**Background**

People who read, write or do close work at a desk need light they can put exactly where they want it. We want a small mains table lamp for one ordinary bulb under a shade. The user takes the shade by its rim, aims it, and lets go. It is a middle-priced product: cost matters, but the lamp must feel solid and last for years. The maker is a small metalworking factory with no budget for deep-drawing or moulding tools.

**Goals**

- Shade tilts and swings at least 20° each way, and turns at least 75° to either side. The cord must never be what stops it.
- Shade stays where it is left, with at least half as much holding power again as its weight needs.
- Aiming with one hand neither tips nor slides the lamp.
- Holding power can be restored after wear with a common hand tool.
- Bulb sits wholly inside the shade, at least 10 mm from its wall.

**Constraints**

- 5,000 lamps a year.
- With the shade aimed at the desk, the lamp without its trailing cord fits a space 330 mm high, 280 mm deep and 180 mm wide.
- Mass with cord: 1.2 kg at most.
- Stays upright on a 6° slope, however the shade is aimed.
- Takes an E27 bulb 60 mm across and 108 mm long, up to 60 W, on supplies up to 250 V.
- Plugs into European two-pin sockets without earth, so it must be double insulated.
- Cord entry withstands a 60 N pull.
- Bulb mounting takes a 20 N push along the bulb's axis when a bulb is fitted.
- Used indoors on dry desks, handled daily and wiped clean.

## Design

**What the lamp has to resist**

The shade with its bulb, holder and fittings comes to about 0.31 kg, centred some 50 mm from its pivot. Its greatest moment is 0.31 × 9.81 × 0.050 = 0.15 N m. Half as much again is 0.23 N m, so I set the joint to slip at 0.30 N m. More would hold better, but every extra bit is also pushed into a light lamp that can tip.

**Three points on the desk**

| Choice | Alternative | Why it loses |
|---|---|---|
| Solid crossbar in front, tube's lower bend as third foot | Steel disc, 135 across and 5 thick | About the same mass, but only 5 mm of depth to hold the tube, against 16 mm in the bar; a full rim can also rock |
| Solid bar | 150 mm of the stand's own tube | Sideways resistance falls to 0.56 kg × 9.81 × 0.030 m = 0.16 N m; aiming needs 0.30 in the working pose, and more near the ends of travel |
| Tube leaning forward at the top | Straight upright with the pivot on top | The shade sits 76 mm further back, and so does its light |
| Sprung ball joint | Ball clamped directly by its nut | A little wear removes the clamping force |
| Cord outside the tube | Cord through tube and joint | Two sleeved cores are 6 mm wide; the ball's stem is 5 |

The crossbar is 25 mm in diameter and 150 long, and weighs 0.57 kg. Its axis lies 230 mm ahead of the upright. The tube's lower bend stands 28 mm ahead of the upright, so the base triangle is 202 mm long and 148 wide. A rubber pad, 1 mm thick, is glued under each end of the bar and under the bend.

The lamp without cord weighs 1.06 kg, centred 61 mm behind the bar's axis. It tips forward at 1.06 × 9.81 × 0.061 = 0.63 N m, backward at 1.47 and sideways at about 0.49. With a 130 mm bar only 149 mm ahead, it would tip forward at 0.25, and a level push that raises the shade gives 0.37. The price is a bar that lies almost under the middle of the light when the shade is aimed at the desk. The bar adds nothing against forward tipping, because it lies on the tipping line. It earns its mass sideways and backward.

**A stand from one tube**

The 10 × 2 mm steel tube climbs gently from its lower bend to the bar, rises upright, then leans forward at 28° above level. The ball's centre is 76 mm ahead of the upright and 220 up. Both bends lie in one plane, with radii of 28 and 58 mm.

The tube bottoms in the crossbar, bonded, with a 3 mm spring pin through both. The pin stops the upright from turning in the bar and falling sideways. At the top the bore is opened to 6.5 mm for the ball stud. That leaves 1.75 mm of wall, or 3.5 turns of M3 thread for the set screw that holds the stud. A 1 mm wall would give two turns.

**Friction that survives wear**

A 9 mm ball sits between a hollow seat in the cap nut and a friction cup pushed by a spring. The spring's rate is 50 N/mm and it is shortened by 1.9 mm, giving about 94 N. The seats wedge the ball, so in tilt they act together like 2.8 times that force at the ball's radius. At a friction of 0.25, the joint holds 0.25 × 94 N × 4.5 mm × 2.8 = 0.30 N m. Wear of 0.1 mm costs only 5 N.

The cap nut clamps nothing. It screws 0.6 mm in or out to set the spring between 64 and 124 N, and a locking compound that stays soft keeps the ball from dragging it round.

The stud's stem meets the nut's flared mouth at 25°, which ends tilt and swing. A hardened pin in the ball meets a half ring on the joint body at 90° each way from upright, which is meant to end the turn before the cord does.

**Packing the neck of the shade**

The joint body reaches 14.5 mm in from the shade's outer face. The lamp holder has a radius of 19 mm, and I leave 1 mm between them. The sum, 34.5 mm, sets the neck at 69 mm across. The shade then opens through a shoulder to a 131 mm mouth, and is 172 mm long. The bulb ends 7 mm inside the rim.

An L-shaped bracket carries both joint and holder. Two screws beside the joint clamp it to the wall through 4 mm spacer nuts, which leave room for the cap nut's travel. The cord enters through its own grip, 25.5 mm from the joint. Inside, each core has a heat sleeve as second insulation, up to the plastic holder.

**Making 5,000 a year without press tools**

| Piece | Material | Process | What it asks of the shape |
|---|---|---|---|
| Crossbar | Mild steel S235 | Turned from bar, drilled, painted | Stock diameter |
| Stand tube | Mild steel S235 | Bent, drilled, tapped, chromed | Radii above 2.5 diameters, straights to clamp |
| Shade | Aluminium 3003-H14, annealed soft for forming | Spun, drilled, powder coated | Flat closed end, corner radii of 4 mm or more and 3 mm at the rim, holes afterwards |
| Ball stud | Free-cutting steel 11SMnPb30 | Turned, drilled, chromed | Collar that passes the cap nut |
| Cap nut | Brass C360 | Turned from hexagon bar, nickel plated | Thread and seat reached from one end |
| Joint body | Brass C360 | Turned, then milled | Flat and half ring cut from the same side |
| Friction cup | Brass C360 | Turned | No knife edge |
| Spring | Spring steel | Coiled, ends ground | Guided by the bore |
| Holder bracket | Steel DC01 | Laser cut, bent, spacer nuts welded on, zinc plated | One thickness, one bend |

Holder, bulb, cord with plug, switch, cord grip, cord tie, nipple with its bush and washer, pins, screws, rubber pads and the other nuts are bought.

**Putting it together**

1. Bond the tube into the crossbar and drive the pin up from below. Glue on the three rubber pads.
2. Fit the cord grip to the shade. Build joint body, nipple and holder onto the bracket and wire the holder on the bench.
3. Screw the bracket into the shade; draw the cord out until its sheath ends in the grip.
4. From outside, drop in spring, cup and ball stud with its pin. Pass the cap nut over the shank and turn it down until the joint slips at 0.30 N m.
5. Slide the stud into the tube and tighten the set screw. Add bulb, switch and cord tie.

**Check against the brief**

| Target | Verdict |
|---|---|
| Tilt and swing 20°, turn 75° | Met: 25°, and 90° from upright, each on a solid stop. That the cord still has slack there is to be tested |
| Holds 1.5 times the head's moment | Met: about 2, once set at assembly |
| No tipping when aimed | Missed near the ends of the shade's travel: with the mouth turned fully to one side and swung 25° forward, drawing it back by the top of its rim takes 1.9 N, 0.32 m up and 19° off square to the base's side. That gives 1.9 × 0.32 × 0.95 = 0.58 N m of the 0.46 available. Without the swing no margin is left, and with a dry joint the lamp tips there too. A dry joint also lets it tip forward when a level push raises the shade to its upper stop: the rim's lowest edge is then 0.095 m below the ball and 0.125 m up, so the push takes (0.36 + 0.15) / 0.095 = 5.4 N and gives 0.67 N m of the 0.63 available. More mass or width, or a joint that slips sooner, is to be worked out within 1.2 kg, 180 mm and the 0.23 N m that the joint must hold. Otherwise to be tested, and the working pose has margin: a level push forward that raises the shade, 3.7 N at the rim's lowest edge 0.10 m up, gives 0.37 N m of the 0.63 available, or 0.42 with a dry joint; 1 N down on the front rim lands behind the bar's axis; 3 N up gives 0.59 of 1.47; 2.3 N sideways gives 0.30 of 0.49. Turned fully to one side, the weight already loads the joint with 0.14 N m at right angles, so swinging the mouth forward slips it at √(0.30² − 0.14²) / 0.123 = 2.2 N, which 0.22 m up gives 0.48 of 1.06 × 9.81 × 0.065 = 0.68, or 0.59 with a dry joint. Lifting the mouth there takes 3.2 N, 0.144 m from the base's far side, which gives 0.46 of 0.58, or 0.53 with a dry joint |
| No sliding when aimed | To be tested, also on a dusty desk. Bare steel feet would slide at about 3.1 N, and a level push that raises the shade needs 3.7 N or more. The rubber pads need a friction above 5.4 / (1.06 × 9.81) = 0.52; the 5.4 N is for a dry joint with the shade at its upper stop, (0.36 + 0.15) / 0.095. I reckon with 0.6 for clean rubber, which holds to 0.6 × 1.06 × 9.81 = 6.2 N |
| Friction reset with a common tool | Met: 14 mm spanner |
| Bulb inside, 10 mm clear | Met: about 18 mm from the wall |
| 330 × 280 × 180 mm | Met: 297 × 264 × 166 |
| 1.2 kg | Met as drawn: 1.06 + 0.09 for cord and plug + 0.01 for the switch = 1.16. Paint and the tube's wall tolerance must stay within the 0.04 left; a first lamp is to be weighed |
| Upright on a 6° slope | To be tested; I estimate about 19° at worst |
| E27, 60 W, 250 V | Holder rating met; heat at 60 W to be tested. I fit an 8 W LED |
| Double insulation, two-pin socket | Built in; to be tested. The plug is a CEE 7/16, which fits |
| 60 N cord pull | To be tested |
| 20 N bulb push | Bracket about 48 MPa at its screw hole; whole mounting to be tested |
| Lasts for years, handled daily and wiped clean | Not shown yet: the cap nut can take up joint wear, but the wear over years of aiming and the finishes under wiping are to be tested |
| Middle price | Not costed; to be worked out for 5,000 a year before release |

Other trade-offs are mine too. If dry friction rises to 0.45, the nut backed fully out still leaves about 0.36 N m, so the shade feels stiff. The cap nut has only 0.9 mm of wall beside its thread. The turned-in rim is kind to the hand but traps a solid spinning mandrel, so the mandrel must be split.

Still to be drawn into the model that follows:

- a stand or joint that keeps the lamp from tipping near the ends of the shade's travel; release waits for it

design.py (build123d, millimetres) builds the pieces and their assembly, and ends with product, the parts list, where each made piece names the folder of its shop programs. Its other words: bodies: what moves as one, the first standing still; joins: how the copies of a body hold; joints: a tree, each at 0 in the pose drawn; holds_by: the pair that keeps a setting, or hand, or load; flexible: thin and springy; stops: copies that meet at the end of a range; springs: their two ends; cables: drawn only; order: each copy with the way it comes from, and how far; show: about six seconds of the product at work; in_place: wound, tied or threaded where it sits; yearly: how many are made in a year; spec: the ratings, loads, sizes and flows of such a product; turn: leaves its place by turning.

FILE: design.py
from math import asin, atan2, cos, degrees, hypot, radians, sin, sqrt, tan

from build123d import *


# Crossbar and stand tube
BAR_D, BAR_L, BAR_EDGE = 25, 150, 0.8
BAR_X = 230  # from the upright to the crossbar's axis
PAD_L, PAD_W, PAD_T = 12, 6, 1  # rubber pads, glued under the bar's ends and the tube's lower bend
PAD_Y = (BAR_L - PAD_L) / 2 - BAR_EDGE
TUBE_D, TUBE_EDGE = 10, 1.2
TUBE_WALL = 2
FOOT_R, KNEE_R = 28, 58  # lower and upper bend
RISE = 28  # degrees, of the tube's top leg
BALL_X, BALL_Z = 76, 220
SOCKET_D, TUBE_IN = 10.2, 17  # the tube bottoms in the crossbar, bonded and pinned
STUD_HOLE, STUD_DEPTH = 6.5, 14  # drilled in the tube's top
SET_D, SET_L, SET_AT = 3, 3, 6  # ISO 4026 screw under the tube's top
DIMPLE_D, DIMPLE_DEPTH = 3.2, 1.2  # its tip keys and clamps the stud in this hole
PIN_D, PIN_L, PIN_SUNK, PIN_DEPTH = 3, 20, 0.5, 21.5  # ISO 8752 pin, driven in from below

# Shade; lengths from its closed end
WALL = 1.21  # the blank's thickness; spinning thins it a little
NECK_D, SHOULDER_D, MOUTH_D = 69, 110, 131
NECK_L, SHOULDER_L, SHADE_L = 94, 106, 172
TOP_R, COVE_R, SHOULDER_R = 4, 18, 5
LIP_R, LIP_TURN = 3, 80  # the rim is turned in, away from the hand
JOINT_AT, GRIP_AT = 49, 74.5
SCREW_OFF = 12  # each side of the joint
JOINT_HOLE, SCREW_HOLE, LAMP_HOLE = 14.5, 3.4, 10.3
SHADE_HOLES = [(JOINT_AT, JOINT_HOLE), (GRIP_AT, LAMP_HOLE), (JOINT_AT - SCREW_OFF, SCREW_HOLE), (JOINT_AT + SCREW_OFF, SCREW_HOLE)]
VENTS, VENT_D, VENT_R = 6, 7, 23  # in the closed end
HOLDER_AT = 27
ROLL = -13  # degrees that the head is turned about the stud

# Ball joint; heights from the ball's centre, toward the tube
BALL_D = 9
STEM_D, STEM_TOP, STEM_R, MOUTH_LIP = 5, 5.5, 0.5, 0.3
COLLAR_D, COLLAR_H, COLLAR_TOP = 7.5, 0.5, 9
SHANK_D, SHANK_L = STUD_HOLE - 0.1, 12
SWING = 25  # degrees each way, until the stem meets the cap nut's mouth
TURN = 90  # degrees each way from upright, until the stop pin lies on the joint body's half ring
STOP_D, STOP_L, STOP_PROUD = 2, 6, 0.9  # ISO 8734 pin in the ball's side
STOP_HOLE, STOP_DEPTH = STOP_D - 0.02, 6.5  # reamed for a press fit
STOP_LEAN = 20  # degrees behind the ball's equator, so that the pin stays off both seats over the whole swing
SHADE_Z = -5  # the shade's outer face
CAP_AF, CAP_TOP, CAP_HEX = 14, 3, 6
CAP_SKIRT_D, CAP_CONE = 13.8, 30  # the hexagon's corners are turned off to the skirt's diameter
CAP_SEAT, CAP_THREAD_END = 1.6, 0.4
CAP_SINK_D, CAP_SINK = 12.2, 1  # clears the run-out of the body's thread
CAP_TRAVEL = 0.6  # the cap nut clamps nothing, and is turned this far in or out to set the friction
JOINT_THREAD, JOINT_PITCH = 12, 0.75  # M12 x 0.75 on both ends of the joint body
RING_D, RING_BORE, RING_TOP, RING_FOOT = 11.1, 9.1, 0.9, -4.8  # the half ring beside the ball
BODY_THREAD_TOP, BODY_BORE, BODY_FLOOR, BODY_FLAT = -3, 7.3, 1, 5  # the flat keys it in the bracket
FLANGE_D, FLANGE_T, BODY_NUT_T = 14, 0.8, 2  # flange and nut clamp the bracket
CUP_D, CUP_HOLE, CUP_RIM, CUP_BACK = 7.1, 2.5, -4, -7.5
CUP_NOSE = 1.25  # a chamfer that the stop pin passes over
SPRING_D, SPRING_WIRE, SPRING_COILS = 7, 1.4, 4.5  # EN 10270-1 SH wire, ends closed and ground, solid at 9.1
# 50 N/mm: 94 N as drawn, 64 to 124 N over the cap nut's travel. The dry joint is set to slip at 0.3 N m, twice the head's moment.
SPRING_FREE, SPRING_L = 12.9, 11
EDGE = 0.3  # broken edges of the turned pieces

# Holder bracket
STRIP_T, STRIP_W, STRIP_R, BEND_R = 1.9, 24, 5, 1.5
LEG_END, ARM_END, BODY_PLAY = 17, 9, 0.1
SCREW_D, SCREW_L = 3, 6
SPACER_D, SPACER_H = 7, 4  # weld nuts that bear on the round wall and leave the cap nut its travel
SPACER_HOLE, PILOT_D, PILOT_L = 4.6, 4.5, 1

# Bought electrical parts
LAMP_THREAD, LAMP_PITCH = 10, 1  # M10 x 1 lamp thread
NIPPLE_L, NIPPLE_IN, NIPPLE_BORE = 15, 8.5, 7.5
BUSH_T, BUSH_L, BUSH_BORE = 1.5, 5, 6.3  # guards the cores from the nipple's edge
NUT_AF, NUT_T, WASHER_D, WASHER_T = 14, 3, 15, 0.5
HOLDER_D, HOLDER_H, HOLDER_ENTRY, HOLDER_CONTACT = 38, 60, 10, 30
TERMINAL_D, TERMINAL_Z, TERMINAL_Y, CORE_D = 4, 20, 12, 2  # live on the axis, neutral beside it
E27_D, E27_PITCH = 26.4, 3.63  # E27 of IEC 60061
BULB_D, BULB_L, BULB_CAP_L, BULB_NECK, BULB_SEAM = 60, 108, 23, 29, 62  # A60
GRIP_D, GRIP_AF, GRIP_H = 14.8, 13, 8.5
GRIP_THREAD_L, GRIP_BORE = 5, 7
GRIP_SCREW_D, GRIP_SCREW_Z = 4, 4
CORD_D, CORD_W = 3.6, 5.8
SHEATH_IN = 4  # the cord's sheath ends this far inside the shade, in the grip
SLEEVE_D, CORE_BEND = 3, 11  # heat sleeve on each core inside the shade, and their bend radius
TIE_Z, TIE_REACH, TIE_W, TIE_T = 72.5, 18, 2.5, 1
SWITCH_L, SWITCH_W, SWITCH_H, SWITCH_R = 61, 20, 15, 5.5
SWITCH_ENTRY = 9  # from each end to its cord clamp
ROCKER_R, ROCKER_W, ROCKER_Z, ROCKER_TILT, ROCKER_HORN = 6, 8, 5, 10, 45
SWITCH_AT = (-152, 77)  # it lies on its rocker
PLUG_W, PLUG_H, PLUG_FLAT, PLUG_BODY, PLUG_SLEEVE = 35.3, 13.7, 26.1, 34, 18  # CEE 7/16
PLUG_PIN_D, PLUG_PIN_L, PLUG_PINS_APART = 4, 19, 18.6
PLUG_AT = (-228, -20, PLUG_H / 2)

# The tube's lower bend rests on its pad, as low as the crossbar, and its leg climbs to the crossbar's axis.
FOOT_DX, FOOT_DZ = BAR_X - FOOT_R, FOOT_R + (TUBE_D - BAR_D) / 2
SLOPE = degrees(asin(FOOT_R / hypot(FOOT_DX, FOOT_DZ)) - atan2(FOOT_DZ, FOOT_DX))
FOOT_BEND, KNEE_BEND = 90 + SLOPE, 90 - RISE
KNEE_SETBACK = KNEE_R * tan(radians(KNEE_BEND / 2))
TUBE_START = TUBE_IN - BAR_D / 2
LEG_L = TUBE_START + sqrt(FOOT_DX**2 + FOOT_DZ**2 - FOOT_R**2)
UPRIGHT_L = BALL_Z - BALL_X * tan(radians(RISE)) - KNEE_SETBACK - FOOT_R - TUBE_D / 2 - PAD_T
TOP_L = BALL_X / cos(radians(RISE)) - KNEE_SETBACK - COLLAR_TOP

POINT = tan(radians(31))  # slope of a 118 degree drill point, in which the tube's end seats
SOCKET_DEPTH = TUBE_IN - ((SOCKET_D - TUBE_D) / 2 + TUBE_EDGE) * POINT

BALL_R, INNER_R = BALL_D / 2, NECK_D / 2 - WALL
MOUTH_ANGLE = radians(SWING) + asin(STEM_D / BALL_D)
SEAT_EDGE = (BALL_R * sin(MOUTH_ANGLE), BALL_R * cos(MOUTH_ANGLE))
MOUTH_R = SEAT_EDGE[0] + (CAP_TOP - SEAT_EDGE[1]) * tan(radians(SWING))
ARM_X, ARM_REACH = JOINT_AT - HOLDER_AT, sqrt(INNER_R**2 - (SPACER_D / 2) ** 2) - SPACER_H
BRACKET_Z = SHADE_Z - NECK_D / 2 + ARM_REACH
FLANGE_Z = BRACKET_Z + FLANGE_T
CAP_END = FLANGE_Z + CAP_TRAVEL
THREAD_LEAD = 0.65 * JOINT_PITCH
SPRING_Z = CUP_BACK - SPRING_L
BODY_END = SPRING_Z - BODY_FLOOR
BOWL_END = -CAP_TRAVEL - sqrt(RING_BORE**2 - BODY_BORE**2) / 2  # the body's mouth follows the ball down to the bore
UP = (Align.CENTER, Align.CENTER, Align.MIN)
DOWN = (Align.CENTER, Align.CENTER, Align.MAX)

BAR = Pos(BAR_X, 0, BAR_D / 2 + PAD_T) * Rot(0, -SLOPE, 0)
STUD = Pos(BALL_X, 0, BALL_Z) * Rot(0, -90 - RISE, 0)
JOINT = STUD * Rot(0, 0, -ROLL)
TUBE_TOP = BAR.inverse() * STUD * Pos(0, 0, COLLAR_TOP)  # in the tube's own frame, z into the tube
SET = Pos(0, 0, SET_AT) * Rot(0, -90, 0)  # from the tube's top, z out through its underside
DIMPLE = Pos(0, 0, COLLAR_TOP) * SET * Pos(0, 0, SHANK_D / 2)
STOP = Rot(-90 - STOP_LEAN, 0, 0) * Pos(0, 0, BALL_R)  # on the ball, z outward
SHADE = JOINT * Pos(JOINT_AT, 0, SHADE_Z - NECK_D / 2) * Rot(0, 90, 0) * Rot(180, 0, 0)
HOLDER = SHADE * Pos(0, 0, HOLDER_AT)
BULB = HOLDER * Pos(0, 0, HOLDER_CONTACT)
GRIP = JOINT * Pos(JOINT_AT - GRIP_AT, 0, SHADE_Z) * Rot(0, 0, 180)
GRIP_NUT_Z = sqrt(INNER_R**2 - (NUT_AF / 2) ** 2) - NECK_D / 2  # two of its edges bed in the round wall, which keeps it from turning
SWITCH = Pos(*SWITCH_AT, ROCKER_Z + ROCKER_R * sin(radians(ROCKER_HORN + ROCKER_TILT))) * Rot(180, 0, 0)
PLUG = Pos(PLUG_AT) * Rot(-90, 0, 0)


def on_ball(r=None, z=None):
    """A point (r, z) of the ball's section: at a height, or at a radius on its inner half."""
    return (sqrt(BALL_R**2 - z**2), z) if r is None else (r, -sqrt(BALL_R**2 - r**2))


def make_crossbar():
    with BuildPart() as bar:
        with BuildSketch(Plane.XZ):
            Circle(BAR_D / 2)
        extrude(amount=BAR_L / 2, both=True)
        chamfer(bar.edges().filter_by(GeomType.CIRCLE), BAR_EDGE)
        with BuildSketch():
            r, floor = SOCKET_D / 2, SOCKET_DEPTH - BAR_D / 2
            Polygon((-BAR_D / 2, 0), (floor + r * POINT, 0), (floor, r), (-BAR_D / 2, r), align=None)
        revolve(axis=Axis.X, mode=Mode.SUBTRACT)
        with Locations((0, 0, -BAR_D / 2)):
            Cylinder(PIN_D / 2, PIN_DEPTH, align=UP, mode=Mode.SUBTRACT)
    return bar.part


def make_stand_tube():
    with BuildPart() as tube:
        with BuildLine(Plane.XZ):
            leg = Line((TUBE_START, 0), (TUBE_START - LEG_L, 0))
            foot = JernArc(leg @ 1, leg % 1, FOOT_R, -FOOT_BEND)
            upright = Line(foot @ 1, foot @ 1 + (foot % 1) * UPRIGHT_L)
            knee = JernArc(upright @ 1, upright % 1, KNEE_R, -KNEE_BEND)
            Line(knee @ 1, knee @ 1 + (knee % 1) * TOP_L)
        with BuildSketch(Plane.YZ.offset(TUBE_START)):
            Circle(TUBE_D / 2)
            Circle(TUBE_D / 2 - TUBE_WALL, mode=Mode.SUBTRACT)
        sweep()
        chamfer([end.outer_wire().edge() for end in tube.faces().filter_by(GeomType.PLANE)], TUBE_EDGE)
        Cylinder(PIN_D / 2, BAR_D, mode=Mode.SUBTRACT)
        with Locations(TUBE_TOP):
            Cylinder(STUD_HOLE / 2, STUD_DEPTH, align=UP, mode=Mode.SUBTRACT)
        with Locations(TUBE_TOP * SET):
            Cylinder(SET_D / 2, TUBE_D, align=UP, mode=Mode.SUBTRACT)
    return tube.part


def shade_outline():
    """The outside of the shade as (r, z), from the axis to the edge of the lip."""
    with BuildLine() as outline:
        wall = FilletPolyline((0, 0), (NECK_D / 2, 0), (NECK_D / 2, NECK_L), (SHOULDER_D / 2, SHOULDER_L), (MOUTH_D / 2, SHADE_L - LIP_R),
                              radius=[TOP_R, COVE_R, SHOULDER_R])
        JernArc(wall @ 1, wall % 1, LIP_R, LIP_TURN)
    return outline.wire()


def make_shade():
    with BuildPart() as shade:
        with BuildSketch(Plane.XZ):
            make_face(shade_outline().offset_2d(WALL, side=Side.LEFT))
        revolve(axis=Axis.Z)
        with BuildSketch(Plane.YZ):
            for z, d in SHADE_HOLES:
                with Locations((0, z)):
                    Circle(d / 2)
        extrude(amount=-NECK_D, mode=Mode.SUBTRACT)
        with PolarLocations(VENT_R, VENTS):
            Cylinder(VENT_D / 2, WALL, align=UP, mode=Mode.SUBTRACT)
    return shade.part


def make_ball_stud():
    end = COLLAR_TOP + SHANK_L
    with BuildPart() as stud:
        with BuildSketch(Plane.XZ):
            with BuildLine():
                pole, root = (0, -BALL_R), (STEM_D / 2, -on_ball(r=STEM_D / 2)[1])
                ThreePointArc(pole, (BALL_R, 0), root)
                Polyline(root, (STEM_D / 2, STEM_TOP), (COLLAR_D / 2, COLLAR_TOP - COLLAR_H), (COLLAR_D / 2, COLLAR_TOP),
                         (SHANK_D / 2, COLLAR_TOP), (SHANK_D / 2, end - 1), (SHANK_D / 2 - EDGE, end), (0, end), pole)
            make_face()
            fillet(vertices().sort_by_distance(root)[0], STEM_R)
        revolve(axis=Axis.Z)
        with Locations(STOP):
            Cylinder(STOP_HOLE / 2, STOP_DEPTH, align=DOWN, mode=Mode.SUBTRACT)
        with Locations(DIMPLE):
            Cylinder(DIMPLE_D / 2, DIMPLE_DEPTH, align=DOWN, mode=Mode.SUBTRACT)
    return stud.part


def make_cap_nut():
    major, minor, skirt, sink = JOINT_THREAD / 2, (JOINT_THREAD - JOINT_PITCH) / 2, CAP_SKIRT_D / 2, CAP_SINK_D / 2
    corner, hex_end = CAP_AF / 2 + 1.2, CAP_TOP - CAP_HEX
    drop = (corner - skirt) * tan(radians(CAP_CONE))
    with BuildPart() as nut:
        with BuildSketch(Plane.XZ):
            with BuildLine():
                seat = on_ball(z=CAP_SEAT)
                Polyline(SEAT_EDGE, (MOUTH_R, CAP_TOP), (skirt, CAP_TOP), (corner, CAP_TOP - drop), (corner, hex_end + drop),
                         (skirt, hex_end), (skirt, CAP_END), (sink, CAP_END), (sink, CAP_END + CAP_SINK),
                         (major, CAP_END + CAP_SINK), (major, CAP_THREAD_END), (minor, CAP_THREAD_END), (minor, CAP_SEAT), seat)
                RadiusArc(seat, SEAT_EDGE, -BALL_R)
            make_face()
            fillet(vertices().sort_by_distance(SEAT_EDGE)[0], MOUTH_LIP)
        revolve(axis=Axis.Z)
        with BuildSketch():
            RegularPolygon(CAP_AF / 2, 6, major_radius=False)
        extrude(amount=CAP_AF, both=True, mode=Mode.INTERSECT)
    return nut.part


def make_joint_body():
    major, ring, bore = JOINT_THREAD / 2, RING_D / 2, BODY_BORE / 2
    with BuildPart() as body:
        with BuildSketch(Plane.XZ):
            with BuildLine():
                bowl = RadiusArc((RING_BORE / 2, -CAP_TRAVEL), (bore, BOWL_END), RING_BORE / 2)
                Polyline(bowl @ 1, (bore, SPRING_Z), (0, SPRING_Z), (0, BODY_END), (major - THREAD_LEAD, BODY_END), (major, BODY_END + THREAD_LEAD),
                         (major, BRACKET_Z), (FLANGE_D / 2, BRACKET_Z), (FLANGE_D / 2, FLANGE_Z), (major, FLANGE_Z), (major, BODY_THREAD_TOP),
                         (ring, BODY_THREAD_TOP + major - ring), (ring, RING_TOP), (RING_BORE / 2, RING_TOP), bowl @ 0)
            make_face()
        revolve(axis=Axis.Z)
        with Locations((0, -STOP_D / 2, RING_FOOT)):  # leaves the half ring; the stop pin lies flat on its two faces
            Box(FLANGE_D, FLANGE_D, BALL_D, align=(Align.CENTER, Align.MIN, Align.MIN), mode=Mode.SUBTRACT)
        with Locations((0, BODY_FLAT, BRACKET_Z)):
            Box(FLANGE_D, FLANGE_D, BRACKET_Z - BODY_END, align=(Align.CENTER, Align.MIN, Align.MAX), mode=Mode.SUBTRACT)
    return body.part


def make_friction_cup():
    with BuildPart() as cup:
        with Locations((0, 0, CUP_BACK)):
            Cylinder(CUP_D / 2, CUP_RIM - CUP_BACK, align=UP)
        chamfer(cup.edges().sort_by(Axis.Z)[-1], CUP_NOSE)
        Sphere(BALL_R, mode=Mode.SUBTRACT)
        Cylinder(CUP_HOLE / 2, -CUP_BACK, align=DOWN, mode=Mode.SUBTRACT)
    return cup.part


def make_spring():
    with BuildPart() as spring:
        with BuildSketch():
            Circle(SPRING_D / 2)
            Circle(SPRING_D / 2 - SPRING_WIRE, mode=Mode.SUBTRACT)
        extrude(amount=SPRING_L)
    return spring.part


def make_holder_bracket():
    outer, tip = ARM_X + STRIP_T, -ARM_REACH - ARM_END
    with BuildPart() as bracket:
        with BuildSketch(Plane.XZ):
            Polygon((-LEG_END, 0), (-LEG_END, -STRIP_T), (ARM_X, -STRIP_T), (ARM_X, tip), (outer, tip), (outer, 0), align=None)
            fillet(vertices().sort_by_distance((ARM_X, -STRIP_T))[0], BEND_R)
            fillet(vertices().sort_by_distance((outer, 0))[0], BEND_R + STRIP_T)
        extrude(amount=STRIP_W / 2, both=True)
        fillet(bracket.edges().filter_by(Axis.Z).group_by(Axis.X)[0] + bracket.edges().filter_by(Axis.X).group_by(Axis.Z)[0], STRIP_R)
        with BuildSketch():
            Circle(JOINT_THREAD / 2 + BODY_PLAY)
            with Locations((0, BODY_FLAT + BODY_PLAY)):
                Rectangle(JOINT_THREAD, JOINT_THREAD, align=(Align.CENTER, Align.MIN), mode=Mode.SUBTRACT)
            with GridLocations(2 * SCREW_OFF, 0, 2, 1):
                Circle(SPACER_HOLE / 2)
        extrude(amount=-STRIP_T, mode=Mode.SUBTRACT)
        with BuildSketch(Plane.YZ.offset(ARM_X)):
            with Locations((0, -ARM_REACH)):
                Circle(LAMP_HOLE / 2)
        extrude(amount=STRIP_T, mode=Mode.SUBTRACT)
    return bracket.part


def make_spring_pin():
    with BuildPart() as pin:
        Cylinder(PIN_D / 2, PIN_L, align=UP)
        chamfer(pin.edges().filter_by(GeomType.CIRCLE), 0.3)
        Cylinder(0.3 * PIN_D, PIN_L, align=UP, mode=Mode.SUBTRACT)
        Box(PIN_D, 0.36, PIN_L, align=(Align.MIN, Align.CENTER, Align.MIN), mode=Mode.SUBTRACT)
    return pin.part


def make_bar_pad():
    with BuildPart() as pad:
        with BuildSketch(Plane.XZ):
            Circle(BAR_D / 2 + PAD_T)
            Circle(BAR_D / 2, mode=Mode.SUBTRACT)
            Rectangle(PAD_W, BAR_D, align=(Align.CENTER, Align.MAX), mode=Mode.INTERSECT)
        extrude(amount=PAD_L / 2, both=True)
    return pad.part


def make_bend_pad():
    """Half of it lies under the tube's leg and half under the bend."""
    with BuildPart() as pad:
        with BuildLine(Plane.XZ):
            leg = Line((PAD_L / 2, 0), (0, 0))
            JernArc(leg @ 1, leg % 1, FOOT_R, -degrees(PAD_L / 2 / FOOT_R))
        with BuildSketch(Plane.YZ.offset(PAD_L / 2)):
            Circle(TUBE_D / 2 + PAD_T)
            Circle(TUBE_D / 2, mode=Mode.SUBTRACT)
            Rectangle(PAD_W, TUBE_D, align=(Align.CENTER, Align.MAX), mode=Mode.INTERSECT)
        sweep()
    return pad.part


def make_stop_pin():
    with BuildPart() as pin:
        Cylinder(STOP_D / 2, STOP_L, align=UP)
        fillet(pin.edges().sort_by(Axis.Z)[-1], 0.16)
        chamfer(pin.edges().sort_by(Axis.Z)[0], 0.35, 0.1, reference=pin.faces().filter_by(GeomType.CYLINDER)[0])
    return pin.part


def make_set_screw():
    with BuildPart() as screw:
        Cylinder(SET_D / 2, SET_L, align=DOWN)
        chamfer(screw.edges().sort_by(Axis.Z)[0], 0.35)
        with BuildSketch():
            RegularPolygon(0.75, 6, major_radius=False)
        extrude(amount=-1.2, mode=Mode.SUBTRACT)
    return screw.part


def make_spacer_nut():
    with BuildPart() as nut:
        Cylinder(SPACER_D / 2, SPACER_H, align=UP)
        Cylinder(PILOT_D / 2, PILOT_L, align=DOWN)
        Cylinder(SCREW_D / 2, 2 * SPACER_H, mode=Mode.SUBTRACT)
    return nut.part

def make_bracket_screw():
    """ISO 7380 M3 button head."""
    with BuildPart() as screw:
        with BuildSketch(Plane.XZ):
            with BuildLine():
                Polyline((1.3, 1.65), (0, 1.65), (0, -SCREW_L), (SCREW_D / 2, -SCREW_L), (SCREW_D / 2, 0), (2.85, 0), (2.85, 0.3))
                RadiusArc((2.85, 0.3), (1.3, 1.65), -3)
            make_face()
        revolve(axis=Axis.Z)
        with BuildSketch(Plane.XY.offset(1.65)):
            RegularPolygon(1, 6, major_radius=False)
        extrude(amount=-1.1, mode=Mode.SUBTRACT)
    return screw.part


def make_nipple():
    with BuildPart() as nipple:
        Cylinder(LAMP_THREAD / 2, NIPPLE_L, align=UP)
        chamfer(nipple.edges().filter_by(GeomType.CIRCLE), 0.5)
        Cylinder(NIPPLE_BORE / 2, NIPPLE_L, align=UP, mode=Mode.SUBTRACT)
    return nipple.part


def make_nipple_bush():
    with BuildPart() as bush:
        Cylinder(LAMP_THREAD / 2, BUSH_T, align=DOWN)
        Cylinder(NIPPLE_BORE / 2, BUSH_L, align=UP)
        Cylinder(BUSH_BORE / 2, 2 * BUSH_L, mode=Mode.SUBTRACT)
        fillet(bush.edges().group_by(Axis.Z)[0], 0.8)
    return bush.part


def panel_nut(d, thickness):
    with BuildPart() as nut:
        with BuildSketch():
            RegularPolygon(NUT_AF / 2, 6, major_radius=False)
            Circle(d / 2, mode=Mode.SUBTRACT)
        extrude(amount=thickness)
    return nut.part


def make_lamp_nut():
    return panel_nut(LAMP_THREAD, NUT_T)


def make_body_nut():
    return panel_nut(JOINT_THREAD, BODY_NUT_T)


def make_lock_washer():
    with BuildPart() as washer:
        with BuildSketch():
            Circle(WASHER_D / 2)
            Circle(LAMP_HOLE / 2, mode=Mode.SUBTRACT)
            with PolarLocations(LAMP_HOLE / 2, 10):
                Rectangle(2, 1.2, mode=Mode.SUBTRACT)
        extrude(amount=WASHER_T)
    return washer.part


def make_holder_body():
    r, entry, floor = HOLDER_D / 2, LAMP_THREAD / 2, HOLDER_CONTACT - 1.5
    with BuildPart() as body:
        with BuildSketch(Plane.XZ):
            with BuildLine():
                RadiusArc((entry + 3, 7), (r, 18), -14)
                Polyline((r, 18), (r, HOLDER_H), (r - 3, HOLDER_H), (r - 3, HOLDER_H - 8), (E27_D / 2 + 0.5, HOLDER_H - 8),
                         (E27_D / 2 + 0.5, floor), (0, floor), (0, floor - 4), (r - 3, floor - 4), (r - 3, 18),
                         (entry + 3, HOLDER_ENTRY), (entry, HOLDER_ENTRY), (entry, 0), (entry + 3, 0), (entry + 3, 7))
            make_face()
        revolve(axis=Axis.Z)
        add(make_holder_contacts(), mode=Mode.SUBTRACT)
        with Locations((entry + 2, 0, 4)):  # for its grub screw, which locks it on the nipple
            Cylinder(1.5, 6, rotation=(0, 90, 0), mode=Mode.SUBTRACT)
    return body.part

def make_holder_contacts():
    with BuildPart() as contacts:
        with BuildSketch(Plane.XY.offset(HOLDER_CONTACT + 2.5)):  # screw shell
            Circle(E27_D / 2 + 0.45)
            Circle(E27_D / 2, mode=Mode.SUBTRACT)
        extrude(amount=19.5)
        with Locations((0, 0, HOLDER_CONTACT)):  # centre contact
            Cylinder(3.5, 1.5, align=DOWN)
        with Locations((0, 0, TERMINAL_Z), (0, TERMINAL_Y, TERMINAL_Z)):  # their terminals
            Cylinder(TERMINAL_D / 2, HOLDER_CONTACT - 1 - TERMINAL_Z, align=UP)
        with Locations((0, E27_D / 2 + 0.05, HOLDER_CONTACT - 2)):  # the shell's tab
            Box(2, 0.35, 6, align=(Align.CENTER, Align.MIN, Align.MIN))
    return contacts.part


def make_bulb_cap():
    r = E27_D / 2
    with BuildPart() as cap:
        with BuildSketch(Plane.XZ):
            Polygon((0, 0), (0.3 * r, 0), (0.4 * r, 1.2), (0.5 * r, 1.2), (0.8 * r, 4), (r - 0.8, 4.4), (r, 6), (r, BULB_CAP_L),
                    (0, BULB_CAP_L), align=None)
        revolve(axis=Axis.Z)
    return cap.part


def make_bulb_housing():
    below = BULB_L - BULB_D / 2 - BULB_SEAM
    rim = sqrt((BULB_D / 2) ** 2 - below**2)
    with BuildPart() as housing:
        with BuildSketch(Plane.XZ):
            with BuildLine():
                side = Spline((BULB_NECK / 2, BULB_CAP_L + 2), (rim, BULB_SEAM), tangents=((0.1, 1), (below / rim, 1)))
                Polyline(side @ 0, (BULB_NECK / 2, BULB_CAP_L), (0, BULB_CAP_L), (0, BULB_SEAM), side @ 1)
            make_face()
        revolve(axis=Axis.Z)
    return housing.part


def make_bulb_globe():
    with BuildPart() as globe:
        with Locations((0, 0, BULB_L - BULB_D / 2)):
            Sphere(BULB_D / 2)
            Sphere(BULB_D / 2 - 1.2, mode=Mode.SUBTRACT)
        split(bisect_by=Plane.XY.offset(BULB_SEAM))
    return globe.part


def make_grip_body():
    with BuildPart() as grip:
        Cylinder(GRIP_D / 2, GRIP_H, align=UP)
        fillet(grip.edges().sort_by(Axis.Z)[-1], 2)
        with BuildSketch():
            RegularPolygon(GRIP_AF / 2, 6, major_radius=False)
        extrude(amount=GRIP_H, mode=Mode.INTERSECT)
        Cylinder(LAMP_THREAD / 2, GRIP_THREAD_L, align=DOWN)
        Cylinder(GRIP_BORE / 2, 2 * GRIP_H, mode=Mode.SUBTRACT)
        with BuildSketch(Plane.XZ):
            with Locations((0, GRIP_SCREW_Z)):
                Circle(GRIP_SCREW_D / 2)
        extrude(amount=GRIP_D, mode=Mode.SUBTRACT)
    return grip.part


def make_grip_screw():
    with BuildPart() as screw:
        with BuildSketch(Plane.XZ.offset(CORD_D / 2)):
            with Locations((0, GRIP_SCREW_Z)):
                Circle(GRIP_SCREW_D / 2)
        extrude(amount=(GRIP_AF - CORD_D) / 2)
        with Locations((0, -GRIP_AF / 2, GRIP_SCREW_Z)):
            Box(GRIP_SCREW_D, 2.4, 0.8, mode=Mode.SUBTRACT)
    return screw.part


def make_cord_tie():
    with BuildPart() as tie:
        with BuildSketch():
            for grow, mode in ((TIE_T, Mode.ADD), (0, Mode.SUBTRACT)):
                r, eye = TUBE_D / 2 + grow, CORD_W / 2 + grow
                lean = degrees(asin((r - eye) / TIE_REACH))
                with BuildLine() as loop:
                    front = CenterArc((0, 0), r, -90 - lean, 180 + 2 * lean)
                    back = CenterArc((-TIE_REACH, 0), eye, 90 + lean, 180 - 2 * lean)
                    Line(front @ 1, back @ 0)
                    Line(back @ 1, front @ 0)
                make_face(loop.edges(), mode=mode)
        extrude(amount=TIE_W / 2, both=True)
        with Locations((-TUBE_D / 2, TUBE_D / 2 + 1.5)):  # ratchet head
            Box(5, 3.6, 4.7)
    return tie.part


def switch_shell():
    """Both shells, closed, with a cord entry at each end."""
    with BuildPart() as shell:
        with BuildSketch():
            RectangleRounded(SWITCH_L, SWITCH_W, (SWITCH_W - CORD_W) / 2)
        extrude(amount=SWITCH_H / 2, both=True)
        fillet(shell.edges().filter_by(Plane.XY), SWITCH_R)
        for side in (-1, 1):
            with BuildSketch(Plane.YZ.offset(side * SWITCH_L / 2)):
                SlotOverall(CORD_W, CORD_D)
            extrude(amount=-side * SWITCH_ENTRY, mode=Mode.SUBTRACT)
    return shell.part


def make_switch_base():
    with BuildPart() as base:
        add(switch_shell())
        split(bisect_by=Plane.XY, keep=Keep.BOTTOM)
        with Locations(*[(side * SWITCH_L / 4, 0, -SWITCH_H / 2) for side in (-1, 1)]):  # sunk screws
            Cylinder(2.8, 4, mode=Mode.SUBTRACT)
            Box(4, 0.8, 6, mode=Mode.SUBTRACT)
    return base.part


def make_switch_cover():
    with BuildPart() as cover:
        add(switch_shell())
        split(bisect_by=Plane.XY)
        with Locations((0, 0, 0.5)):
            Box(2 * ROCKER_R + 0.5, ROCKER_W + 0.4, SWITCH_H, align=UP, mode=Mode.SUBTRACT)
        with Locations((0, 0, ROCKER_Z)):
            Cylinder(1.05, ROCKER_W + 2.4, rotation=(90, 0, 0), mode=Mode.SUBTRACT)
    return cover.part


def make_switch_rocker():
    r, horn = ROCKER_R, ROCKER_R * sin(radians(ROCKER_HORN))
    with BuildPart() as rocker:
        with BuildSketch(Plane.XZ):
            with Locations(Location((0, ROCKER_Z), ROCKER_TILT)):
                Circle(r)
                Polygon((-r, -1.5), (r, -1.5), (r, horn), (horn, horn), (0, horn - 1.2), (-horn, horn), (-r, horn), align=None,
                        mode=Mode.INTERSECT)
        extrude(amount=ROCKER_W / 2, both=True)
        with Locations((0, 0, ROCKER_Z)):
            Cylinder(1, ROCKER_W + 2, rotation=(90, 0, 0))
    return rocker.part


def make_plug():
    with BuildPart() as plug:
        for z, width, flat, height in ((0, PLUG_W, PLUG_FLAT, PLUG_H), (0.55 * PLUG_BODY, PLUG_W, PLUG_FLAT, PLUG_H), (PLUG_BODY, 17, 11, 10)):
            with BuildSketch(Plane.XY.offset(z)):
                w, f, h = width / 2 + 0.4, flat / 2, height / 2
                Polygon((-w, 0), (-f, -h), (f, -h), (w, 0), (f, h), (-f, h), align=None)
                fillet(vertices(), 2)
        loft(ruled=True)
        with BuildSketch(Plane.XY.offset(PLUG_BODY)):
            SlotOverall(CORD_W + 3, CORD_D + 3)
        extrude(amount=PLUG_SLEEVE)
        with GridLocations(PLUG_PINS_APART, 0, 2, 1):
            Cylinder(PLUG_PIN_D / 2, PLUG_PIN_L, align=DOWN)
        fillet(plug.edges().group_by(Axis.Z)[0], 1.4)
    return plug.part


if __name__ == "__main__":
    bar_pad, bracket_screw, spacer_nut, lamp_nut = make_bar_pad(), make_bracket_screw(), make_spacer_nut(), make_lamp_nut()
    assembly = Compound(children=[
        BAR * make_crossbar(),  # Crossbar-1
        BAR * make_stand_tube(),  # Stand tube-1
        BAR * Pos(0, 0, PIN_SUNK - BAR_D / 2) * make_spring_pin(),  # Spring pin-1
        *[BAR * Pos(0, y, 0) * bar_pad for y in (-PAD_Y, PAD_Y)],  # Bar pad
        BAR * Pos(TUBE_START - LEG_L, 0, 0) * make_bend_pad(),  # Bend pad-1
        STUD * make_ball_stud(),  # Ball stud-1
        STUD * STOP * Pos(0, 0, STOP_PROUD - STOP_L) * make_stop_pin(),  # Stop pin-1
        STUD * DIMPLE * Pos(0, 0, SET_L - DIMPLE_DEPTH) * make_set_screw(),  # Set screw-1
        JOINT * make_cap_nut(),  # Cap nut-1
        JOINT * make_joint_body(),  # Joint body-1
        JOINT * Pos(0, 0, BRACKET_Z - STRIP_T - BODY_NUT_T) * make_body_nut(),  # Body nut-1
        JOINT * make_friction_cup(),  # Friction cup-1
        JOINT * Pos(0, 0, SPRING_Z) * make_spring(),  # Spring-1
        JOINT * Pos(0, 0, BRACKET_Z) * make_holder_bracket(),  # Holder bracket-1
        *[JOINT * Pos(x, 0, BRACKET_Z) * spacer_nut for x in (-SCREW_OFF, SCREW_OFF)],  # Spacer nut
        SHADE * make_shade(),  # Shade-1
        *[JOINT * Pos(x, 0, SHADE_Z) * bracket_screw for x in (-SCREW_OFF, SCREW_OFF)],  # Bracket screw
        HOLDER * Pos(0, 0, NIPPLE_IN - NIPPLE_L) * make_nipple(),  # Nipple-1
        HOLDER * Pos(0, 0, NIPPLE_IN - NIPPLE_L) * make_nipple_bush(),  # Nipple bush-1
        HOLDER * Pos(0, 0, -STRIP_T - WASHER_T) * make_lock_washer(),  # Lock washer-1
        HOLDER * Pos(0, 0, -STRIP_T - WASHER_T - NUT_T) * lamp_nut,  # Lamp nut-1
        HOLDER * make_holder_body(),  # Lamp holder body-1
        HOLDER * make_holder_contacts(),  # Lamp holder contacts-1
        BULB * make_bulb_cap(),  # Bulb cap-1
        BULB * make_bulb_housing(),  # Bulb housing-1
        BULB * make_bulb_globe(),  # Bulb globe-1
        GRIP * make_grip_body(),  # Cord grip body-1
        GRIP * make_grip_screw(),  # Cord grip screw-1
        GRIP * Pos(0, 0, GRIP_NUT_Z - NUT_T) * lamp_nut,  # Lamp nut-2
        Pos(0, 0, TIE_Z) * make_cord_tie(),  # Cord tie-1
        SWITCH * make_switch_base(),  # Cord switch base-1
        SWITCH * make_switch_cover(),  # Cord switch cover-1
        SWITCH * make_switch_rocker(),  # Cord switch rocker-1
        PLUG * make_plug(),  # Mains plug-1
    ])


def point(frame, *xyz):
    return list((frame * Pos(*xyz)).position)


def way(frame, *xyz):
    return list((frame * Pos(*xyz)).position - frame.position)


def via(body, frame, at, heading):
    """A place that the cord passes, and its heading there."""
    return [body, point(frame, *at), way(frame, *heading)]


def thread(male, d, pitch, z0, z1):
    return {"male": male, "d": d, "pitch": pitch, "from": [0, 0, z0], "to": [0, 0, z1]}


def sleeved(side):
    """A core's way from the grip: a quarter turn round the holder, along the neck, and over into the nipple."""
    off, start, loop = side * SLEEVE_D / 2, SHEATH_IN - NECK_D / 2, CORE_BEND + 0.5
    mouth = HOLDER_AT + NIPPLE_IN - NIPPLE_L - BUSH_T
    return [via("head", SHADE, (start, 0, GRIP_AT), (1, 0, 0)),
            via("head", SHADE, (start + CORE_BEND * sin(radians(70)), CORE_BEND * (1 - cos(radians(70))), GRIP_AT + off), (0.36, 1, 0)),
            via("head", SHADE, (off / 2 - 8, 20.5, GRIP_AT - 6.5 + off), (1, 0.4, -0.9)),
            via("head", SHADE, (off, 2 * loop, JOINT_AT), (0, 0, -1)),
            via("head", SHADE, (off, 2 * loop, mouth), (0, 0, -1)),
            via("head", SHADE, (off, loop, mouth - loop), (0, -1, 0)),
            via("head", SHADE, (off, 0, mouth), (0, 0, 1)),
            via("head", HOLDER, (off, 0, HOLDER_ENTRY + 1), (0, 0, 1))]


TABLE = Location()
OUT, IN, TO_MOUTH, TO_TOP = way(JOINT, 0, 0, 1), way(JOINT, 0, 0, -1), way(SHADE, 0, 0, 1), way(SHADE, 0, 0, -1)
HOLDER_NAME = "insulated lamp holder E27, plain skirt, M10x1 entry with grub screw, 250 V, 4 A, 60 W"
BULB_NAME = "opal LED bulb A60, E27, 230 V 8 W"
GRIP_NAME = "threaded cord grip M10 x 1, thread 5 mm, low hexagon head 13, for flat cord"
SWITCH_NAME = "slim cord switch with rocker, single-pole, 250 V 2 A"
HOLDER_COPIES = ["Lamp holder body-1", "Lamp holder contacts-1"]
BULB_COPIES = ["Bulb cap-1", "Bulb housing-1", "Bulb globe-1"]
GRIP_COPIES = ["Cord grip body-1", "Cord grip screw-1"]
TURNS = [-TURN - ROLL, TURN - ROLL]
SPACER_COPIES = ["Spacer nut-1", "Spacer nut-2"]
PAD_COPIES = ["Bar pad-1", "Bar pad-2", "Bend pad-1"]

product = {
    "name": "Table lamp with a bent tube stand",
    "yearly": 5000,
    "pieces": {
        "Crossbar": {"folder": "crossbar", "material": "mild steel S235", "finish": "white paint"},
        "Stand tube": {"folder": "stand_tube", "material": "mild steel S235", "finish": "chrome",
                       "threads": [{"male": False, "d": SET_D, "pitch": 0.5, "from": point(TUBE_TOP * SET, 0, 0, TUBE_D / 2),
                                    "to": point(TUBE_TOP * SET, 0, 0, STUD_HOLE / 2)}]},
        "Shade": {"folder": "shade", "material": "aluminium 3003-H14", "finish": "white paint"},
        "Ball stud": {"folder": "ball_stud", "material": "free-cutting steel 11SMnPb30", "finish": "chrome"},
        "Cap nut": {"folder": "cap_nut", "material": "brass C360", "finish": "nickel",
                    "threads": [thread(False, JOINT_THREAD, JOINT_PITCH, CAP_END + CAP_SINK, CAP_THREAD_END)]},
        "Joint body": {"folder": "joint_body", "material": "brass C360", "finish": "brass",
                       "threads": [thread(True, JOINT_THREAD, JOINT_PITCH, BODY_THREAD_TOP, FLANGE_Z + CAP_SINK),
                                   thread(True, JOINT_THREAD, JOINT_PITCH, BODY_END, BRACKET_Z - STRIP_T / 2)]},
        "Friction cup": {"folder": "friction_cup", "material": "brass C360", "finish": "brass"},
        "Spring": {"folder": "spring", "material": "spring steel", "finish": "blackened steel"},
        "Holder bracket": {"folder": "holder_bracket", "material": "steel DC01", "finish": "zinc steel"},
        "Spring pin": {"bought": "slotted spring pin ISO 8752 3 x 20, heavy duty", "material": "spring steel", "finish": "oiled spring steel",
                       "grams": 0.7, "flexible": True},
        "Bar pad": {"bought": f"EPDM rubber pad {PAD_L} x {PAD_W} x {PAD_T}, for the crossbar", "material": "rubber, epdm", "finish": "black plastic",
                    "grams": 0.1, "flexible": True},
        "Bend pad": {"bought": f"EPDM rubber pad {PAD_L} x {PAD_W} x {PAD_T}, for the stand tube", "material": "rubber, epdm", "finish": "black plastic",
                     "grams": 0.1, "flexible": True},
        "Stop pin": {"bought": "hardened dowel pin 2 m6 x 6, steel, ISO 8734", "material": "hardened steel, 60 HRC", "finish": "ground steel", "grams": 0.15},
        "Set screw": {"bought": f"ISO4026 M{SET_D}x{SET_L}", "finish": "nickel"},
        "Body nut": {"bought": "thin panel nut M12x0.75, hexagon 14, 2 thick, brass", "material": "brass", "finish": "nickel", "grams": 1.07,
                     "threads": [thread(False, JOINT_THREAD, JOINT_PITCH, 0, BODY_NUT_T)]},
        "Spacer nut": {"bought": "round projection weld nut M3, 7 x 4, with pilot, unplated", "material": "mild steel", "finish": "zinc steel",
                       "grams": 1, "threads": [thread(False, SCREW_D, 0.5, SPACER_H, -PILOT_L)]},
        "Bracket screw": {"bought": f"ISO7380 M{SCREW_D}x{SCREW_L}", "finish": "nickel"},
        "Nipple": {"bought": "threaded lamp tube M10x1 x 15, zinc plated steel", "material": "zinc steel", "finish": "zinc steel", "grams": 2.9,
                   "threads": [thread(True, LAMP_THREAD, LAMP_PITCH, 0, NIPPLE_L)]},
        "Nipple bush": {"bought": "push-in insulating bush for M10x1 lamp tube", "material": "pa66", "finish": "natural white nylon", "grams": 0.15},
        "Lamp nut": {"bought": "thin panel nut M10x1, hexagon 14, 3 thick, brass", "material": "brass", "finish": "nickel", "grams": 2.5,
                     "threads": [thread(False, LAMP_THREAD, LAMP_PITCH, 0, NUT_T)]},
        "Lock washer": {"bought": "toothed lock washer for M10 lamp tube", "material": "spring steel", "finish": "zinc steel", "grams": 0.3},
        "Lamp holder body": {"bought": HOLDER_NAME, "material": "pbt, glass-filled", "finish": "black plastic", "grams": 30,
                             "threads": [thread(False, LAMP_THREAD, LAMP_PITCH, 0, HOLDER_ENTRY)]},
        "Lamp holder contacts": {"bought": HOLDER_NAME, "material": "brass", "finish": "brass", "grams": 8.5,
                                 "threads": [thread(False, E27_D, E27_PITCH, HOLDER_H - 8, HOLDER_CONTACT + 4)]},
        "Bulb cap": {"bought": BULB_NAME, "material": "brass, nickel-plated", "finish": "nickel", "grams": 6,
                     "threads": [thread(True, E27_D, E27_PITCH, 6, BULB_CAP_L)]},
        "Bulb housing": {"bought": BULB_NAME, "material": "pbt over aluminium", "finish": "white plastic", "grams": 18.3},
        "Bulb globe": {"bought": BULB_NAME, "material": "pc", "finish": "opal white", "grams": 11.7},
        "Cord grip body": {"bought": GRIP_NAME, "material": "pa6", "finish": "#c9c9b4 plastic", "grams": 1.6,
                           "threads": [thread(True, LAMP_THREAD, LAMP_PITCH, 0, -GRIP_THREAD_L)]},
        "Cord grip screw": {"bought": GRIP_NAME, "material": "pa6", "finish": "#c9c9b4 plastic", "grams": 0.1},
        "Cord tie": {"bought": "cable tie 2.5 x 100, nylon, 80 N", "material": "pa66", "finish": "natural white nylon", "grams": 0.3, "flexible": True},
        "Cord switch base": {"bought": SWITCH_NAME, "material": "pc", "finish": "black plastic", "grams": 6.8},
        "Cord switch cover": {"bought": SWITCH_NAME, "material": "pc", "finish": "black plastic", "grams": 4.2},
        "Cord switch rocker": {"bought": SWITCH_NAME, "material": "pc", "finish": "black plastic", "grams": 1.4},
        "Mains plug": {"bought": "class II mains plug CEE 7/16, 250 V 2.5 A, on 2 m of H03VVH2-F 2 x 0.75 mm2", "material": "pvc", "finish": "black plastic", "grams": 88},
    },
    "bodies": {
        "stand": ["Crossbar-1", "Stand tube-1", "Spring pin-1", *PAD_COPIES, "Ball stud-1", "Stop pin-1", "Set screw-1"],
        "head": ["Shade-1", "Cap nut-1", "Joint body-1", "Body nut-1", "Friction cup-1", "Spring-1", "Holder bracket-1", *SPACER_COPIES,
                 "Bracket screw-1", "Bracket screw-2", "Nipple-1", "Nipple bush-1", "Lock washer-1", "Lamp nut-1", "Lamp nut-2",
                 *HOLDER_COPIES, *BULB_COPIES, *GRIP_COPIES],
        "rocker": ["Cord switch rocker-1"],
    },
    "joins": [
        ["Stand tube-1", "Crossbar-1", "glue"],  # retaining compound takes up the play; the pin carries the load
        ["Spring pin-1", "Crossbar-1", "press"],
        ["Spring pin-1", "Stand tube-1", "press"],
        ["Bar pad-1", "Crossbar-1", "glue"],
        ["Bar pad-2", "Crossbar-1", "glue"],
        ["Bend pad-1", "Stand tube-1", "glue"],
        ["Stop pin-1", "Ball stud-1", "press"],
        ["Nipple bush-1", "Nipple-1", "press"],
        *[[nut, "Holder bracket-1", "weld"] for nut in SPACER_COPIES],  # projection welded, then plated with the bracket
        # Locking compound that doesn't set hard: it drags with 1 N m against the ball's 0.25, and the nut can be set again with a spanner.
        ["Cap nut-1", "Joint body-1", "glue"],
        ["Body nut-1", "Joint body-1", "glue"],  # removable thread locker
        ["Set screw-1", "Stand tube-1", "glue"],  # removable thread locker
        *[[f"Bracket screw-{n}", f"Spacer nut-{n}", "glue"] for n in (1, 2)],  # removable thread locker
        ["Lamp nut-2", "Cord grip body-1", "glue"],  # thread locker for plastics
        ["Cord tie-1", "Stand tube-1", "tie"],  # a slack loop round tube and cord, which the cord holds up
    ],

    "joints": [
        {"name": "aim", "type": "ball", "on": "stand", "moves": "head", "at": [BALL_X, 0, BALL_Z], "axis": IN,
         "range": {"tilt": [-SWING, SWING], "lean": [-SWING, SWING], "turn": TURNS},
         "holds_by": ["Friction cup-1", "Ball stud-1"]},
        {"name": "switch", "type": "hinge", "on": "stand", "moves": "rocker", "at": point(SWITCH, 0, 0, ROCKER_Z), "axis": way(SWITCH, 0, 1, 0),
         "range": [0, 2 * ROCKER_TILT]},
    ],
    "stops": [{"joint": "aim.turn", "at": end, "between": ["Stop pin-1", "Joint body-1"]} for end in TURNS],
    "springs": [{"copy": "Spring-1", "from": ["head", point(JOINT, 0, 0, SPRING_Z)], "to": ["head", point(JOINT, 0, 0, CUP_BACK)]}],
    "cables": [
        {"d": CORD_D, "finish": "black plastic", "through": [
            via("stand", PLUG, (0, 0, PLUG_BODY + PLUG_SLEEVE), (0, 0, 1)),
            via("stand", TABLE, (-218, 68, CORD_D / 2 + 1), (1, 1.2, 0)),
            via("stand", SWITCH, (-SWITCH_L / 2, 0, 0), (1, 0, 0)),
            via("stand", SWITCH, (SWITCH_ENTRY - SWITCH_L / 2, 0, 0), (1, 0, 0))]},
        {"d": CORD_D, "finish": "black plastic", "through": [  # from the switch, once round the tube, into the grip
            via("stand", SWITCH, (SWITCH_L / 2 - SWITCH_ENTRY, 0, 0), (1, 0, 0)),
            via("stand", SWITCH, (SWITCH_L / 2, 0, 0), (1, 0, 0)),
            via("stand", TABLE, (-106, 76, 11.5), (1, -0.2, 0.25)),
            via("stand", TABLE, (-63, 35, 48.5), (1, -1, 0.6)),
            via("stand", TABLE, (-39, 15, 59.5), (1, -0.8, 0.5)),
            via("stand", TABLE, (1 - TIE_REACH, 0, TIE_Z), (1, -0.4, 1)),
            via("stand", TABLE, (0, -7.5, 91), (0.7, 0, 1)),
            via("stand", TABLE, (12.5, 2, 138), (0, 0.2, 1)),
            via("stand", TABLE, (9, 8, 178), (-0.1, 0, 1)),
            via("stand", TABLE, (11, 1, 198), (0.4, -0.7, 1)),
            via("stand", TABLE, (32, -8, 204), (1, 0, -0.15)),
            via("stand", TABLE, (63, -6, 195.5), (1, 0.1, -0.2)),
            via("head", GRIP, (0, 0, GRIP_H), (0, 0, -1)),
            via("head", GRIP, (0, 0, -SHEATH_IN), (0, 0, -1))]},
        # Class II, without an earth: from the nylon grip to the plastic holder each core has a sleeve as its second insulation.
        *[{"d": SLEEVE_D, "finish": "white fabric", "through": sleeved(side)} for side in (-1, 1)],  # glass braid
        *[{"d": CORE_D, "finish": colour, "through": [*sleeved(side), via("head", HOLDER, (0, y, TERMINAL_Z), (0, y, 2))]}
          for colour, side, y in (("brown plastic", -1, 0), ("blue plastic", 1, TERMINAL_Y))],  # live and neutral
    ],

    "order": [
        {"put": ["Crossbar-1"]},
        {"put": ["Stand tube-1"], "from": way(BAR, -1, 0, 0), "travel": 30},
        {"put": ["Spring pin-1"], "from": way(BAR, 0, 0, -1), "travel": 30},
        {"put": PAD_COPIES, "from": way(BAR, 0, 0, -1), "travel": 10},
        {"group": "lantern", "steps": [
            {"put": ["Shade-1"]},
            {"put": GRIP_COPIES, "from": OUT, "travel": 15},
            {"put": ["Lamp nut-2"], "path": [way(JOINT, 0, 0, -15), way(SHADE, 0, 0, 120)]},  # the grip is spannered tight from outside
            {"group": "fitting", "steps": [
                {"put": ["Holder bracket-1"]},
                {"put": SPACER_COPIES, "from": OUT, "travel": 10},
                {"put": ["Joint body-1"], "from": OUT, "travel": 20},
                {"put": ["Body nut-1"], "from": IN, "travel": 40},
                {"put": ["Nipple-1"], "from": TO_TOP, "travel": 20},
                {"put": ["Lock washer-1"], "from": TO_TOP, "travel": 15},
                {"put": ["Lamp nut-1"], "from": TO_TOP, "travel": 15},
                {"put": ["Nipple bush-1"], "from": TO_TOP, "travel": 15},
                {"put": HOLDER_COPIES, "from": TO_MOUTH, "travel": 50}]},
            # Wired and looped on the bench. The cord is drawn out through the grip only until its sheath ends there, so the loop stays.
            {"put": ["@fitting"], "path": [way(JOINT, 0, 0, -12), way(SHADE, 0, 0, 160)]},
            {"put": ["Bracket screw-1", "Bracket screw-2"], "from": OUT, "travel": 15},
            {"put": ["Spring-1"], "from": OUT, "travel": 25},
            {"put": ["Friction cup-1"], "from": OUT, "travel": 15},
            {"group": "ball", "steps": [{"put": ["Ball stud-1"]}, {"put": ["Stop pin-1"], "from": way(STUD * STOP, 0, 0, 1), "travel": 10}]},
            {"put": ["@ball"], "from": OUT, "travel": 15},
            {"put": ["Cap nut-1"], "from": OUT, "travel": 35}]},  # turned down until the joint has its friction
        {"put": ["@lantern"], "from": IN, "travel": 25},
        {"put": ["Set screw-1"], "from": way(STUD, -1, 0, 0), "travel": 10},
        {"put": BULB_COPIES, "from": TO_MOUTH, "travel": 115},
        {"put": ["Cord switch base-1", "Cord switch cover-1", "Cord switch rocker-1"], "from": [0, 0, 1], "travel": 30},  # closed over the cord
        {"put": ["Mains plug-1"], "from": [0, 0, 1], "travel": 30},
        {"put": ["Cord tie-1"], "in_place": "tied"},
    ],
    "show": [
        {"move": {"switch": 2 * ROCKER_TILT}, "seconds": 0.4},
        {"light": True, "seconds": 0.6},
        {"move": {"aim.tilt": 24}, "seconds": 1.2},
        {"move": {"aim.tilt": -15}, "seconds": 1.2},
        {"move": {"aim.tilt": 0, "aim.turn": -35}, "seconds": 1.3},
        {"move": {"aim.turn": 0, "aim.lean": 20}, "seconds": 1},
        {"move": {"aim.lean": 0}, "seconds": 0.7},
    ],
    "spec": {"volts": 230, "watts": 8,  # with the LED bulb
             "size": [None, None, 290],
             "loads": [{"on": "Cord grip body-1", "newtons": 60, "way": OUT}]},  # a pull on the cord
}
